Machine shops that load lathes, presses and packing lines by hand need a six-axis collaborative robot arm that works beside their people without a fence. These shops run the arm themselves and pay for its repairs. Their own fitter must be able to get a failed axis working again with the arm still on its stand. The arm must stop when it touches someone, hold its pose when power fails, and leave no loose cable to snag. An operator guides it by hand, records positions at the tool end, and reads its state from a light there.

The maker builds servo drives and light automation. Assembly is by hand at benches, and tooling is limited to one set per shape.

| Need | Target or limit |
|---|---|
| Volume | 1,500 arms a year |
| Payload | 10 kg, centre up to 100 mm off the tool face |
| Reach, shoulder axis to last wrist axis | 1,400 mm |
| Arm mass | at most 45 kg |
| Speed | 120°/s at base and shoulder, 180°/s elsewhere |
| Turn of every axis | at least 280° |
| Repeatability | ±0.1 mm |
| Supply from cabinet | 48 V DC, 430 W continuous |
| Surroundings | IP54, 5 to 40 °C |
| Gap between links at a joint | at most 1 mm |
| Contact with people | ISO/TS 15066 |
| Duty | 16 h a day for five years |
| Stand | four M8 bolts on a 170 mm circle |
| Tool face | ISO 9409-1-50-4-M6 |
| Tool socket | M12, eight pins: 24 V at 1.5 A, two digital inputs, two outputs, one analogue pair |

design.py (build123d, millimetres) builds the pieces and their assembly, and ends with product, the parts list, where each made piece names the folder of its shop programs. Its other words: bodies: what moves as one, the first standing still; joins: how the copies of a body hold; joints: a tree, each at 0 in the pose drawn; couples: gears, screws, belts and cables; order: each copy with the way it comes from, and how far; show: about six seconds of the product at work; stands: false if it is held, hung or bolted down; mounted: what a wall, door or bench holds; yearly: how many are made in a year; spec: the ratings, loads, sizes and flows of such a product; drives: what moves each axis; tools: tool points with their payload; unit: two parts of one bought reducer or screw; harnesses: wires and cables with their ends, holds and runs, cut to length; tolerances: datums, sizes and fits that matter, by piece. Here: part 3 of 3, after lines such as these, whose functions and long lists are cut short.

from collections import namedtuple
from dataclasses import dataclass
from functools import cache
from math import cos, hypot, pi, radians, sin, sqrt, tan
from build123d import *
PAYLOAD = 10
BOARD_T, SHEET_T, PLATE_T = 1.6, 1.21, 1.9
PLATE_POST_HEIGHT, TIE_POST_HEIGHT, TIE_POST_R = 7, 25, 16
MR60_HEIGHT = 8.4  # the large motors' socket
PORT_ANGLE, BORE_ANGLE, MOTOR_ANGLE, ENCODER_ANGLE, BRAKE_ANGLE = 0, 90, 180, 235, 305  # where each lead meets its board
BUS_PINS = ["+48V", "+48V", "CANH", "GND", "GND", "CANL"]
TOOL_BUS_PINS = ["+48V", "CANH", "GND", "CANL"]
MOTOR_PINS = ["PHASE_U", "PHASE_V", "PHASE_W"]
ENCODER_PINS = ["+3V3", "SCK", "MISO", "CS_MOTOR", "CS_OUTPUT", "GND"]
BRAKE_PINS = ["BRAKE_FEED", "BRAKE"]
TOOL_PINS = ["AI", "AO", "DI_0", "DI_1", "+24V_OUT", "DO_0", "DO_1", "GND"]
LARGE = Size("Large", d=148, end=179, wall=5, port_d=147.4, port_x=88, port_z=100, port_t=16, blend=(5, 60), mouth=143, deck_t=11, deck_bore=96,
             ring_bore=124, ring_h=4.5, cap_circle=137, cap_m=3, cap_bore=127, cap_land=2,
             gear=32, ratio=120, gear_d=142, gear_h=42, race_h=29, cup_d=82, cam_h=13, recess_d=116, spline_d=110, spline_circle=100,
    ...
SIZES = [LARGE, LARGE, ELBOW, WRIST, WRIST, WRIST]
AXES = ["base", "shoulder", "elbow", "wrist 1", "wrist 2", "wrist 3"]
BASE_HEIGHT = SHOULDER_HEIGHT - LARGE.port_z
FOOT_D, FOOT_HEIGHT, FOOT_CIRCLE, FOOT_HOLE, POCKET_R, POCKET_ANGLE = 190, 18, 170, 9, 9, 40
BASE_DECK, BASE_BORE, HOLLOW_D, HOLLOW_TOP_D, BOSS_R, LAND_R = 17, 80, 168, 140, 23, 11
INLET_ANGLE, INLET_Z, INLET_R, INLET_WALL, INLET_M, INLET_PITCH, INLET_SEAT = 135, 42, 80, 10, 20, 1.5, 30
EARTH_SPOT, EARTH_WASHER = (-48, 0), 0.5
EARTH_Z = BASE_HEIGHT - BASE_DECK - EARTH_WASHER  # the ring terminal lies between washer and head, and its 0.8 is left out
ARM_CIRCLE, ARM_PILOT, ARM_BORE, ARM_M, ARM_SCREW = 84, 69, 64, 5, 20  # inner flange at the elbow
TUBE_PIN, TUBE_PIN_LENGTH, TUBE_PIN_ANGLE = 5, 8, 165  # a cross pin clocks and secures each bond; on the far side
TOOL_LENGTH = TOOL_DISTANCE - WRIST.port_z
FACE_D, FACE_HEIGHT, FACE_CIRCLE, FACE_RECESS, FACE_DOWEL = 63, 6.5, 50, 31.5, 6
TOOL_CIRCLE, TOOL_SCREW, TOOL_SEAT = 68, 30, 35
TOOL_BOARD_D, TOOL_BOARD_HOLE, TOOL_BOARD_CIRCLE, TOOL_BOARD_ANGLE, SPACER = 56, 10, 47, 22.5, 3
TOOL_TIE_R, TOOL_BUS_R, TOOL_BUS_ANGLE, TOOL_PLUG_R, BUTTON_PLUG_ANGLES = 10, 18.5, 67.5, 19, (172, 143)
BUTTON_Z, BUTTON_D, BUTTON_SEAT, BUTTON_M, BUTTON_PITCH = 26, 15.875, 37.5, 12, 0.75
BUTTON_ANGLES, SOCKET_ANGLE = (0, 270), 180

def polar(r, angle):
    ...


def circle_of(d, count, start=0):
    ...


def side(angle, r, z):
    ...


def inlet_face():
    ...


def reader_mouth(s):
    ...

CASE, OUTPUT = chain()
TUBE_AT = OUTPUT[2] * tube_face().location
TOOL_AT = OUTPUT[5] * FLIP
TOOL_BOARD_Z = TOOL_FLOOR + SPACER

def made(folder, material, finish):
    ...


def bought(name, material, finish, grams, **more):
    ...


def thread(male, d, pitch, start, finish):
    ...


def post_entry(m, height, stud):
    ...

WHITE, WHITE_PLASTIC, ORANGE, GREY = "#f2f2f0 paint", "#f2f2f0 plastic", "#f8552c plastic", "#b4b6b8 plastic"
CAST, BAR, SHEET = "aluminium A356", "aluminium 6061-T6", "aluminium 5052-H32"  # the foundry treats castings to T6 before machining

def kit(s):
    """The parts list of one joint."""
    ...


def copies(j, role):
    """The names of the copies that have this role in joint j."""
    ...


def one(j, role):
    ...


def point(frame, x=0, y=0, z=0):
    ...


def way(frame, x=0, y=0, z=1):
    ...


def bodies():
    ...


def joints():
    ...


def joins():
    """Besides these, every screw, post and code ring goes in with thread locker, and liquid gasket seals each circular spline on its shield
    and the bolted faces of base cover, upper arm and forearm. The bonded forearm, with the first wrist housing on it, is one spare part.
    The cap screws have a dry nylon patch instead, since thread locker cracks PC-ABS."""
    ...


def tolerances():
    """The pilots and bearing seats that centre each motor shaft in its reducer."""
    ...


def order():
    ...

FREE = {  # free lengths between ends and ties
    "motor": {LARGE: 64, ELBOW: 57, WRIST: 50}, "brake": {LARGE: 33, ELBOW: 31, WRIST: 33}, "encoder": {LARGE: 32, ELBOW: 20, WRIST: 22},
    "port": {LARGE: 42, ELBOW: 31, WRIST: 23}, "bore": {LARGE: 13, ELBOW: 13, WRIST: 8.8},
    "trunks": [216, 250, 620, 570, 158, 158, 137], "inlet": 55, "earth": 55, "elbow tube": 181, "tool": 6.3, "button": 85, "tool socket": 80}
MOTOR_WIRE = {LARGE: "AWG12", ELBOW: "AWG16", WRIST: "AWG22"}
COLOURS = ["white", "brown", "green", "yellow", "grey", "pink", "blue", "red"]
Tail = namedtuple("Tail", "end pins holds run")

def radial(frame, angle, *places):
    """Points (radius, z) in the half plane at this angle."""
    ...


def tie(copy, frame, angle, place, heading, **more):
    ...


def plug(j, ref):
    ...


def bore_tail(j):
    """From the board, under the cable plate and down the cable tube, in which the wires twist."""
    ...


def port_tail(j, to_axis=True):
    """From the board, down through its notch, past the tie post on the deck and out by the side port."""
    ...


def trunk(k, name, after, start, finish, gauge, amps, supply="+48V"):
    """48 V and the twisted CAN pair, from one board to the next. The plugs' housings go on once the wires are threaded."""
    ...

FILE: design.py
def trunks():
    inlet, floor, board_top = inlet_face().location, BASE_HEIGHT - BASE_DECK, TOOL_BOARD_Z + BOARD_T
    cups = {str(pin): point(inlet, *spot, -15) for pin, spot in enumerate([*circle_of(10, 6), (0, 0)], 1)}
    socket = Tail({"on": "Base socket-1", "by": "solder", "at": cups["7"], "out": way(inlet, z=-1), "pins": cups}, BUS_PINS,
                  {"post": tie("Long tie post-1", Pos(), INLET_ANGLE, (TIE_POST_R - 1, floor - 7), (-1, 0.8))}, [FREE["inlet"], "post"])
    elbow = bore_tail(2)
    elbow.holds["post"] = tie("Long tie post-2", OUTPUT[2], 4, (TIE_POST_R - 1, -23), (1, -0.8), after=copies(2, "board post")[-1])
    elbow.run.insert(2, FREE["elbow tube"])
    elbow.run.extend(["post", point(TUBE_AT)])
    tool = Tail({"board": "Tool board-1", "ref": "J1"}, TOOL_BUS_PINS, {"board": tie("Tool board-1", TOOL_AT, TOOL_BUS_ANGLE, (TOOL_TIE_R, board_top + 1.5), (-1, 0))},
                [FREE["tool"], "board", *radial(TOOL_AT, TOOL_BUS_ANGLE, (1, TOOL_BOARD_Z))])
    done = [copies(j, "plate screw")[-1] for j in range(6)]
    found = [trunk(k, *row) for k, row in enumerate([
        ("Base trunk", done[0], socket, bore_tail(0), "AWG18", 9), ("Shoulder trunk", done[1], port_tail(0), bore_tail(1), "AWG18", 8),
        ("Upper arm trunk", done[2], port_tail(1, False), port_tail(2, False), "AWG18", 6), ("Forearm trunk", done[3], elbow, port_tail(3, False), "AWG22", 4.5, "+48V_WRIST"),
        ("Wrist 1 trunk", done[4], bore_tail(3), port_tail(4), "AWG22", 3.5), ("Wrist 2 trunk", done[5], bore_tail(4), port_tail(5), "AWG22", 2.5),
        ("Tool trunk", "Board screw-4", bore_tail(5), tool, "AWG24", 1, "+48V_TOOL")])]
    found[0]["ends"]["earth"] = {"on": "Earth screw-1", "by": "ring M4", "at": [*EARTH_SPOT, EARTH_Z], "out": [*polar(1, 30), 0], "row": [0, 0, -1]}
    found[0]["runs"].append(["from", FREE["earth"], "earth"])
    found[0]["wires"].append(["PE", "from.7", "earth.1", "AWG16 PTFE flex green-yellow"])
    return found


def lead(name, after, unit, socket, run, pins, gauge, colours, amps, **cover):
    return {"name": name, "after": after, "ends": {"unit": unit, "board": socket}, "runs": [{"via": ["unit", *run, "board"], **cover}],
            "wires": [[net, f"unit.{pin}", f"board.{pin}", f"{gauge} PTFE flex {colour}", load] for pin, (net, colour, load) in enumerate(zip(pins, colours, amps), 1)]}


def joint_leads(j):
    s, b, frame, name, after = SIZES[j], SIZES[j].board, CASE[j], AXES[j].capitalize(), copies(j, "plate post")[-1]

    def unit(role, by, angle, place, heading):
        return {"on": one(j, role), "by": by, "at": radial(frame, angle, place)[0], "out": way(frame, *polar(heading[0], angle), heading[1]), "row": way(frame, *polar(1, angle + 90), 0)}

    hole, bow = s.lead_hole[1], b.notch_r + 4
    mr60 = unit("drive board", "MR60", MOTOR_ANGLE, (b.power_r, s.z_board + BOARD_T + MR60_HEIGHT / 2), (1, 0)) | {"row": way(frame, 0, 1, 0)}
    phases = mr60 if s is LARGE else plug(j, "J3")
    return [lead(f"{name} motor", after, unit("stator", "lead", MOTOR_ANGLE, (hole - 1, s.z_winding), (0, 1)), {**phases, "fitted_in_place": True},
                 [FREE["motor"][s], *radial(frame, MOTOR_ANGLE, (hole + 2, s.z_brake + 2), (bow + s.m - 3, s.z_board - 3))], MOTOR_PINS, MOTOR_WIRE[s], ["brown", "black", "grey"], [s.amps] * 3, cover="sleeve"),
            lead(f"{name} brake", after, unit("brake", "lead", BRAKE_ANGLE, (s.brake[0] / 2, s.z_reader - 2.5), (1, 0)), plug(j, "J5"),
                 [FREE["brake"][s], *radial(frame, BRAKE_ANGLE, (bow, s.z_board))], BRAKE_PINS, "AWG26", ["red", "blue"], [s.brake_amps] * 2),
            lead(f"{name} encoder", after, unit("encoder reader", "JST GH 6", ENCODER_ANGLE, reader_mouth(s), (1, 0)) | {"after": one(j, "tie post")}, plug(j, "J4"),
                 [FREE["encoder"][s], *radial(frame, ENCODER_ANGLE, (bow, s.z_board - 1))], ENCODER_PINS, "AWG30", COLOURS, [0.1] * 6)]


def tool_leads():
    """They go the long way round the room, so that they can be plugged while the flange is held off."""
    def across(name, copy, angle, depth, ref, to_angle, length, *wires):
        face = TOOL_AT * side(angle, BUTTON_SEAT, BUTTON_Z).location
        unit = {"on": copy, "by": "lead", "at": point(face, z=-depth), "out": way(face, z=-1), "row": way(face, 0, 1, 0), "pitch": 1}
        bow = [radial(TOOL_AT, angle + turned, (r, BUTTON_Z + 2))[0] for turned, r in ((50, 14), (100, 21), ((to_angle - angle) % 360 - 30, 21))]
        return lead(name, "Board screw-4", unit, {"board": "Tool board-1", "ref": ref, "keyed": "label"}, [length, *bow], *wires)

    return [across("Tool socket lead", "Tool socket-1", SOCKET_ANGLE, 12, "J2", SOCKET_ANGLE + 166, FREE["tool socket"], TOOL_PINS, "AWG26", COLOURS, [0.1] * 4 + [1.5, 0.5, 0.5, 1.5]),
            *[across(f"Button {k} lead", f"Button-{k}", angle, 13, f"J{k + 2}", to_angle, FREE["button"], [f"BUTTON_{k}", "GND"], "AWG28", ["white", "black"], [0.01] * 2)
              for k, (angle, to_angle) in enumerate(zip(BUTTON_ANGLES, BUTTON_PLUG_ANGLES), 1)]]


def harnesses():
    return [*trunks(), *[harness for j in range(6) for harness in joint_leads(j)], *tool_leads()]


product = {
    "name": "Six-axis collaborative robot arm, 10 kg",
    "yearly": 1500,
    "pieces": {
        "Base": made("base", CAST, WHITE),
        "Base cover": made("base cover", SHEET, "aluminium"),
        "Upper arm": made("upper arm", CAST, WHITE),
        "Collar": made("collar", "TPE", GREY),
        "Forearm bend": made("forearm bend", CAST, WHITE),
        "Forearm tube": made("forearm tube", BAR, WHITE),
        "Forearm end": made("forearm end", BAR, WHITE),
        "Tool base": made("tool base", BAR, "aluminium"),
        "Tool flange": made("tool flange", BAR, "aluminium"),
        "Light ring": made("light ring", "PC", "clear"),
        "Tool board": made("tool board", "FR4", "green"),
        **{item.piece: item.entry for s in SIZES for item in kit(s).values()},
        "Base socket": bought("panel socket M23, 7 pins, 20 A, M20 x 1.5", "brass", "nickel", 55, threads=[thread(True, INLET_M, INLET_PITCH, (0, 0, 0), (0, 0, -INLET_WALL))]),
        "Tool socket": bought("panel socket M12, 8 pins, 2 A, with leads", "brass", "nickel", 12, threads=[thread(True, BUTTON_M, BUTTON_PITCH, (0, 0, 0), (0, 0, -10))]),
        "Button": bought("sealed push button 12 mm, 24 V 0.1 A, with leads", "stainless steel", "stainless steel", 6, threads=[thread(True, BUTTON_M, BUTTON_PITCH, (0, 0, 0), (0, 0, -10))]),
        "Long tie post": post_entry(3, TIE_POST_HEIGHT, 5),
        "Board spacer": bought(f"nylon spacer 2.7 x 5 x {SPACER}", "PA6", "white plastic", 0.1),
        "Earth washer": bought("serrated lock washer DIN 6798 A 4.3", "spring steel", "zinc steel", 0.14),
        "Cover screw": {"bought": "ISO7380 M3x8"},
        "Earth screw": {"bought": "ISO7380 M4x8"},
        "Arm screw": {"bought": f"ISO4762 M{ARM_M}x{ARM_SCREW}"},
        "Pad screw": {"bought": "ISO4026 M4x5"},
        "Forearm screw": {"bought": "ISO4762 M3x16"},
        "Flange screw": {"bought": f"ISO4762 M3x{TOOL_SCREW}"},
        "Board screw": {"bought": "ISO7380 M2.5x8"},
        "Arm dowel": {"bought": "ISO2338 5x14"},
        "Small dowel": {"bought": "ISO2338 3x10"},
        "Tube pin": {"bought": f"ISO2338 {TUBE_PIN}x{TUBE_PIN_LENGTH}"},
    },
    "bodies": bodies(),
    "joins": joins(),
    "joints": joints(),
    "tolerances": tolerances(),
    "couples": [{"follows": f"{name} rotor", "drive": name, "ratio": s.ratio if j < 2 else -s.ratio, "between": [one(j, "wave generator"), one(j, "flexspline")], "unit": True}
                for j, (name, s) in enumerate(zip(AXES, SIZES))],
    # rated: the motor's torque through its reducer at 75%; peak: the reducer's repeated peak. Stretched out with its load, the arm asks
    # 287 N m of the shoulder and 116 of the elbow; 295 and 123 with the load's centre 100 mm off the flange. Their brakes hold 480 and 200.
    # While they turn, the controller keeps a cycle's mean under the 281 and 140 N m that the reducers' life allows.
    "drives": [{"joint": name, "by": [one(j, "stator"), one(j, "rotor")], "rated": s.torque[2], "peak": s.torque[3], "speed": s.speed, "brake": True}
               for j, (name, s) in enumerate(zip(AXES, SIZES))],
    "tools": [{"on": "Tool flange-1", "at": point(TOOL_AT, z=TOOL_LENGTH), "payload_kg": PAYLOAD}],
    "order": order(),
    "harnesses": harnesses(),
    "show": [{"move": {"base": -40, "shoulder": 60, "elbow": -20, "wrist 1": -10, "wrist 2": 0, "wrist 3": -90}, "seconds": 1.2},
             {"move": {"shoulder": 75, "elbow": -5, "wrist 1": 20}, "seconds": 0.7},
             {"move": {"shoulder": 60, "elbow": -20, "wrist 1": -10}, "seconds": 0.6},
             {"move": {"base": 140, "wrist 3": 90}, "seconds": 1.8},
             {"move": {"shoulder": 90, "elbow": -35, "wrist 1": 5}, "seconds": 0.7},
             {"move": {"base": 70, "shoulder": 45, "elbow": -30, "wrist 1": -15, "wrist 2": -90}, "seconds": 1},
             {"move": dict.fromkeys(AXES, 0), "seconds": 1}],
    "stands": False,
    "mounted": ["Base-1"],
    "spec": {"grams": 40000, "volts": 48, "watts": 430, "ip": 54, "mates": [["Tool flange-1", f"PCD {FACE_CIRCLE}"], ["Base-1", f"PCD {FOOT_CIRCLE}"]],
             "loads": [{"on": "Tool flange-1", "newtons": 9.81 * PAYLOAD, "way": [0, 0, -1], "at": point(TOOL_AT, z=TOOL_LENGTH)}]},
}
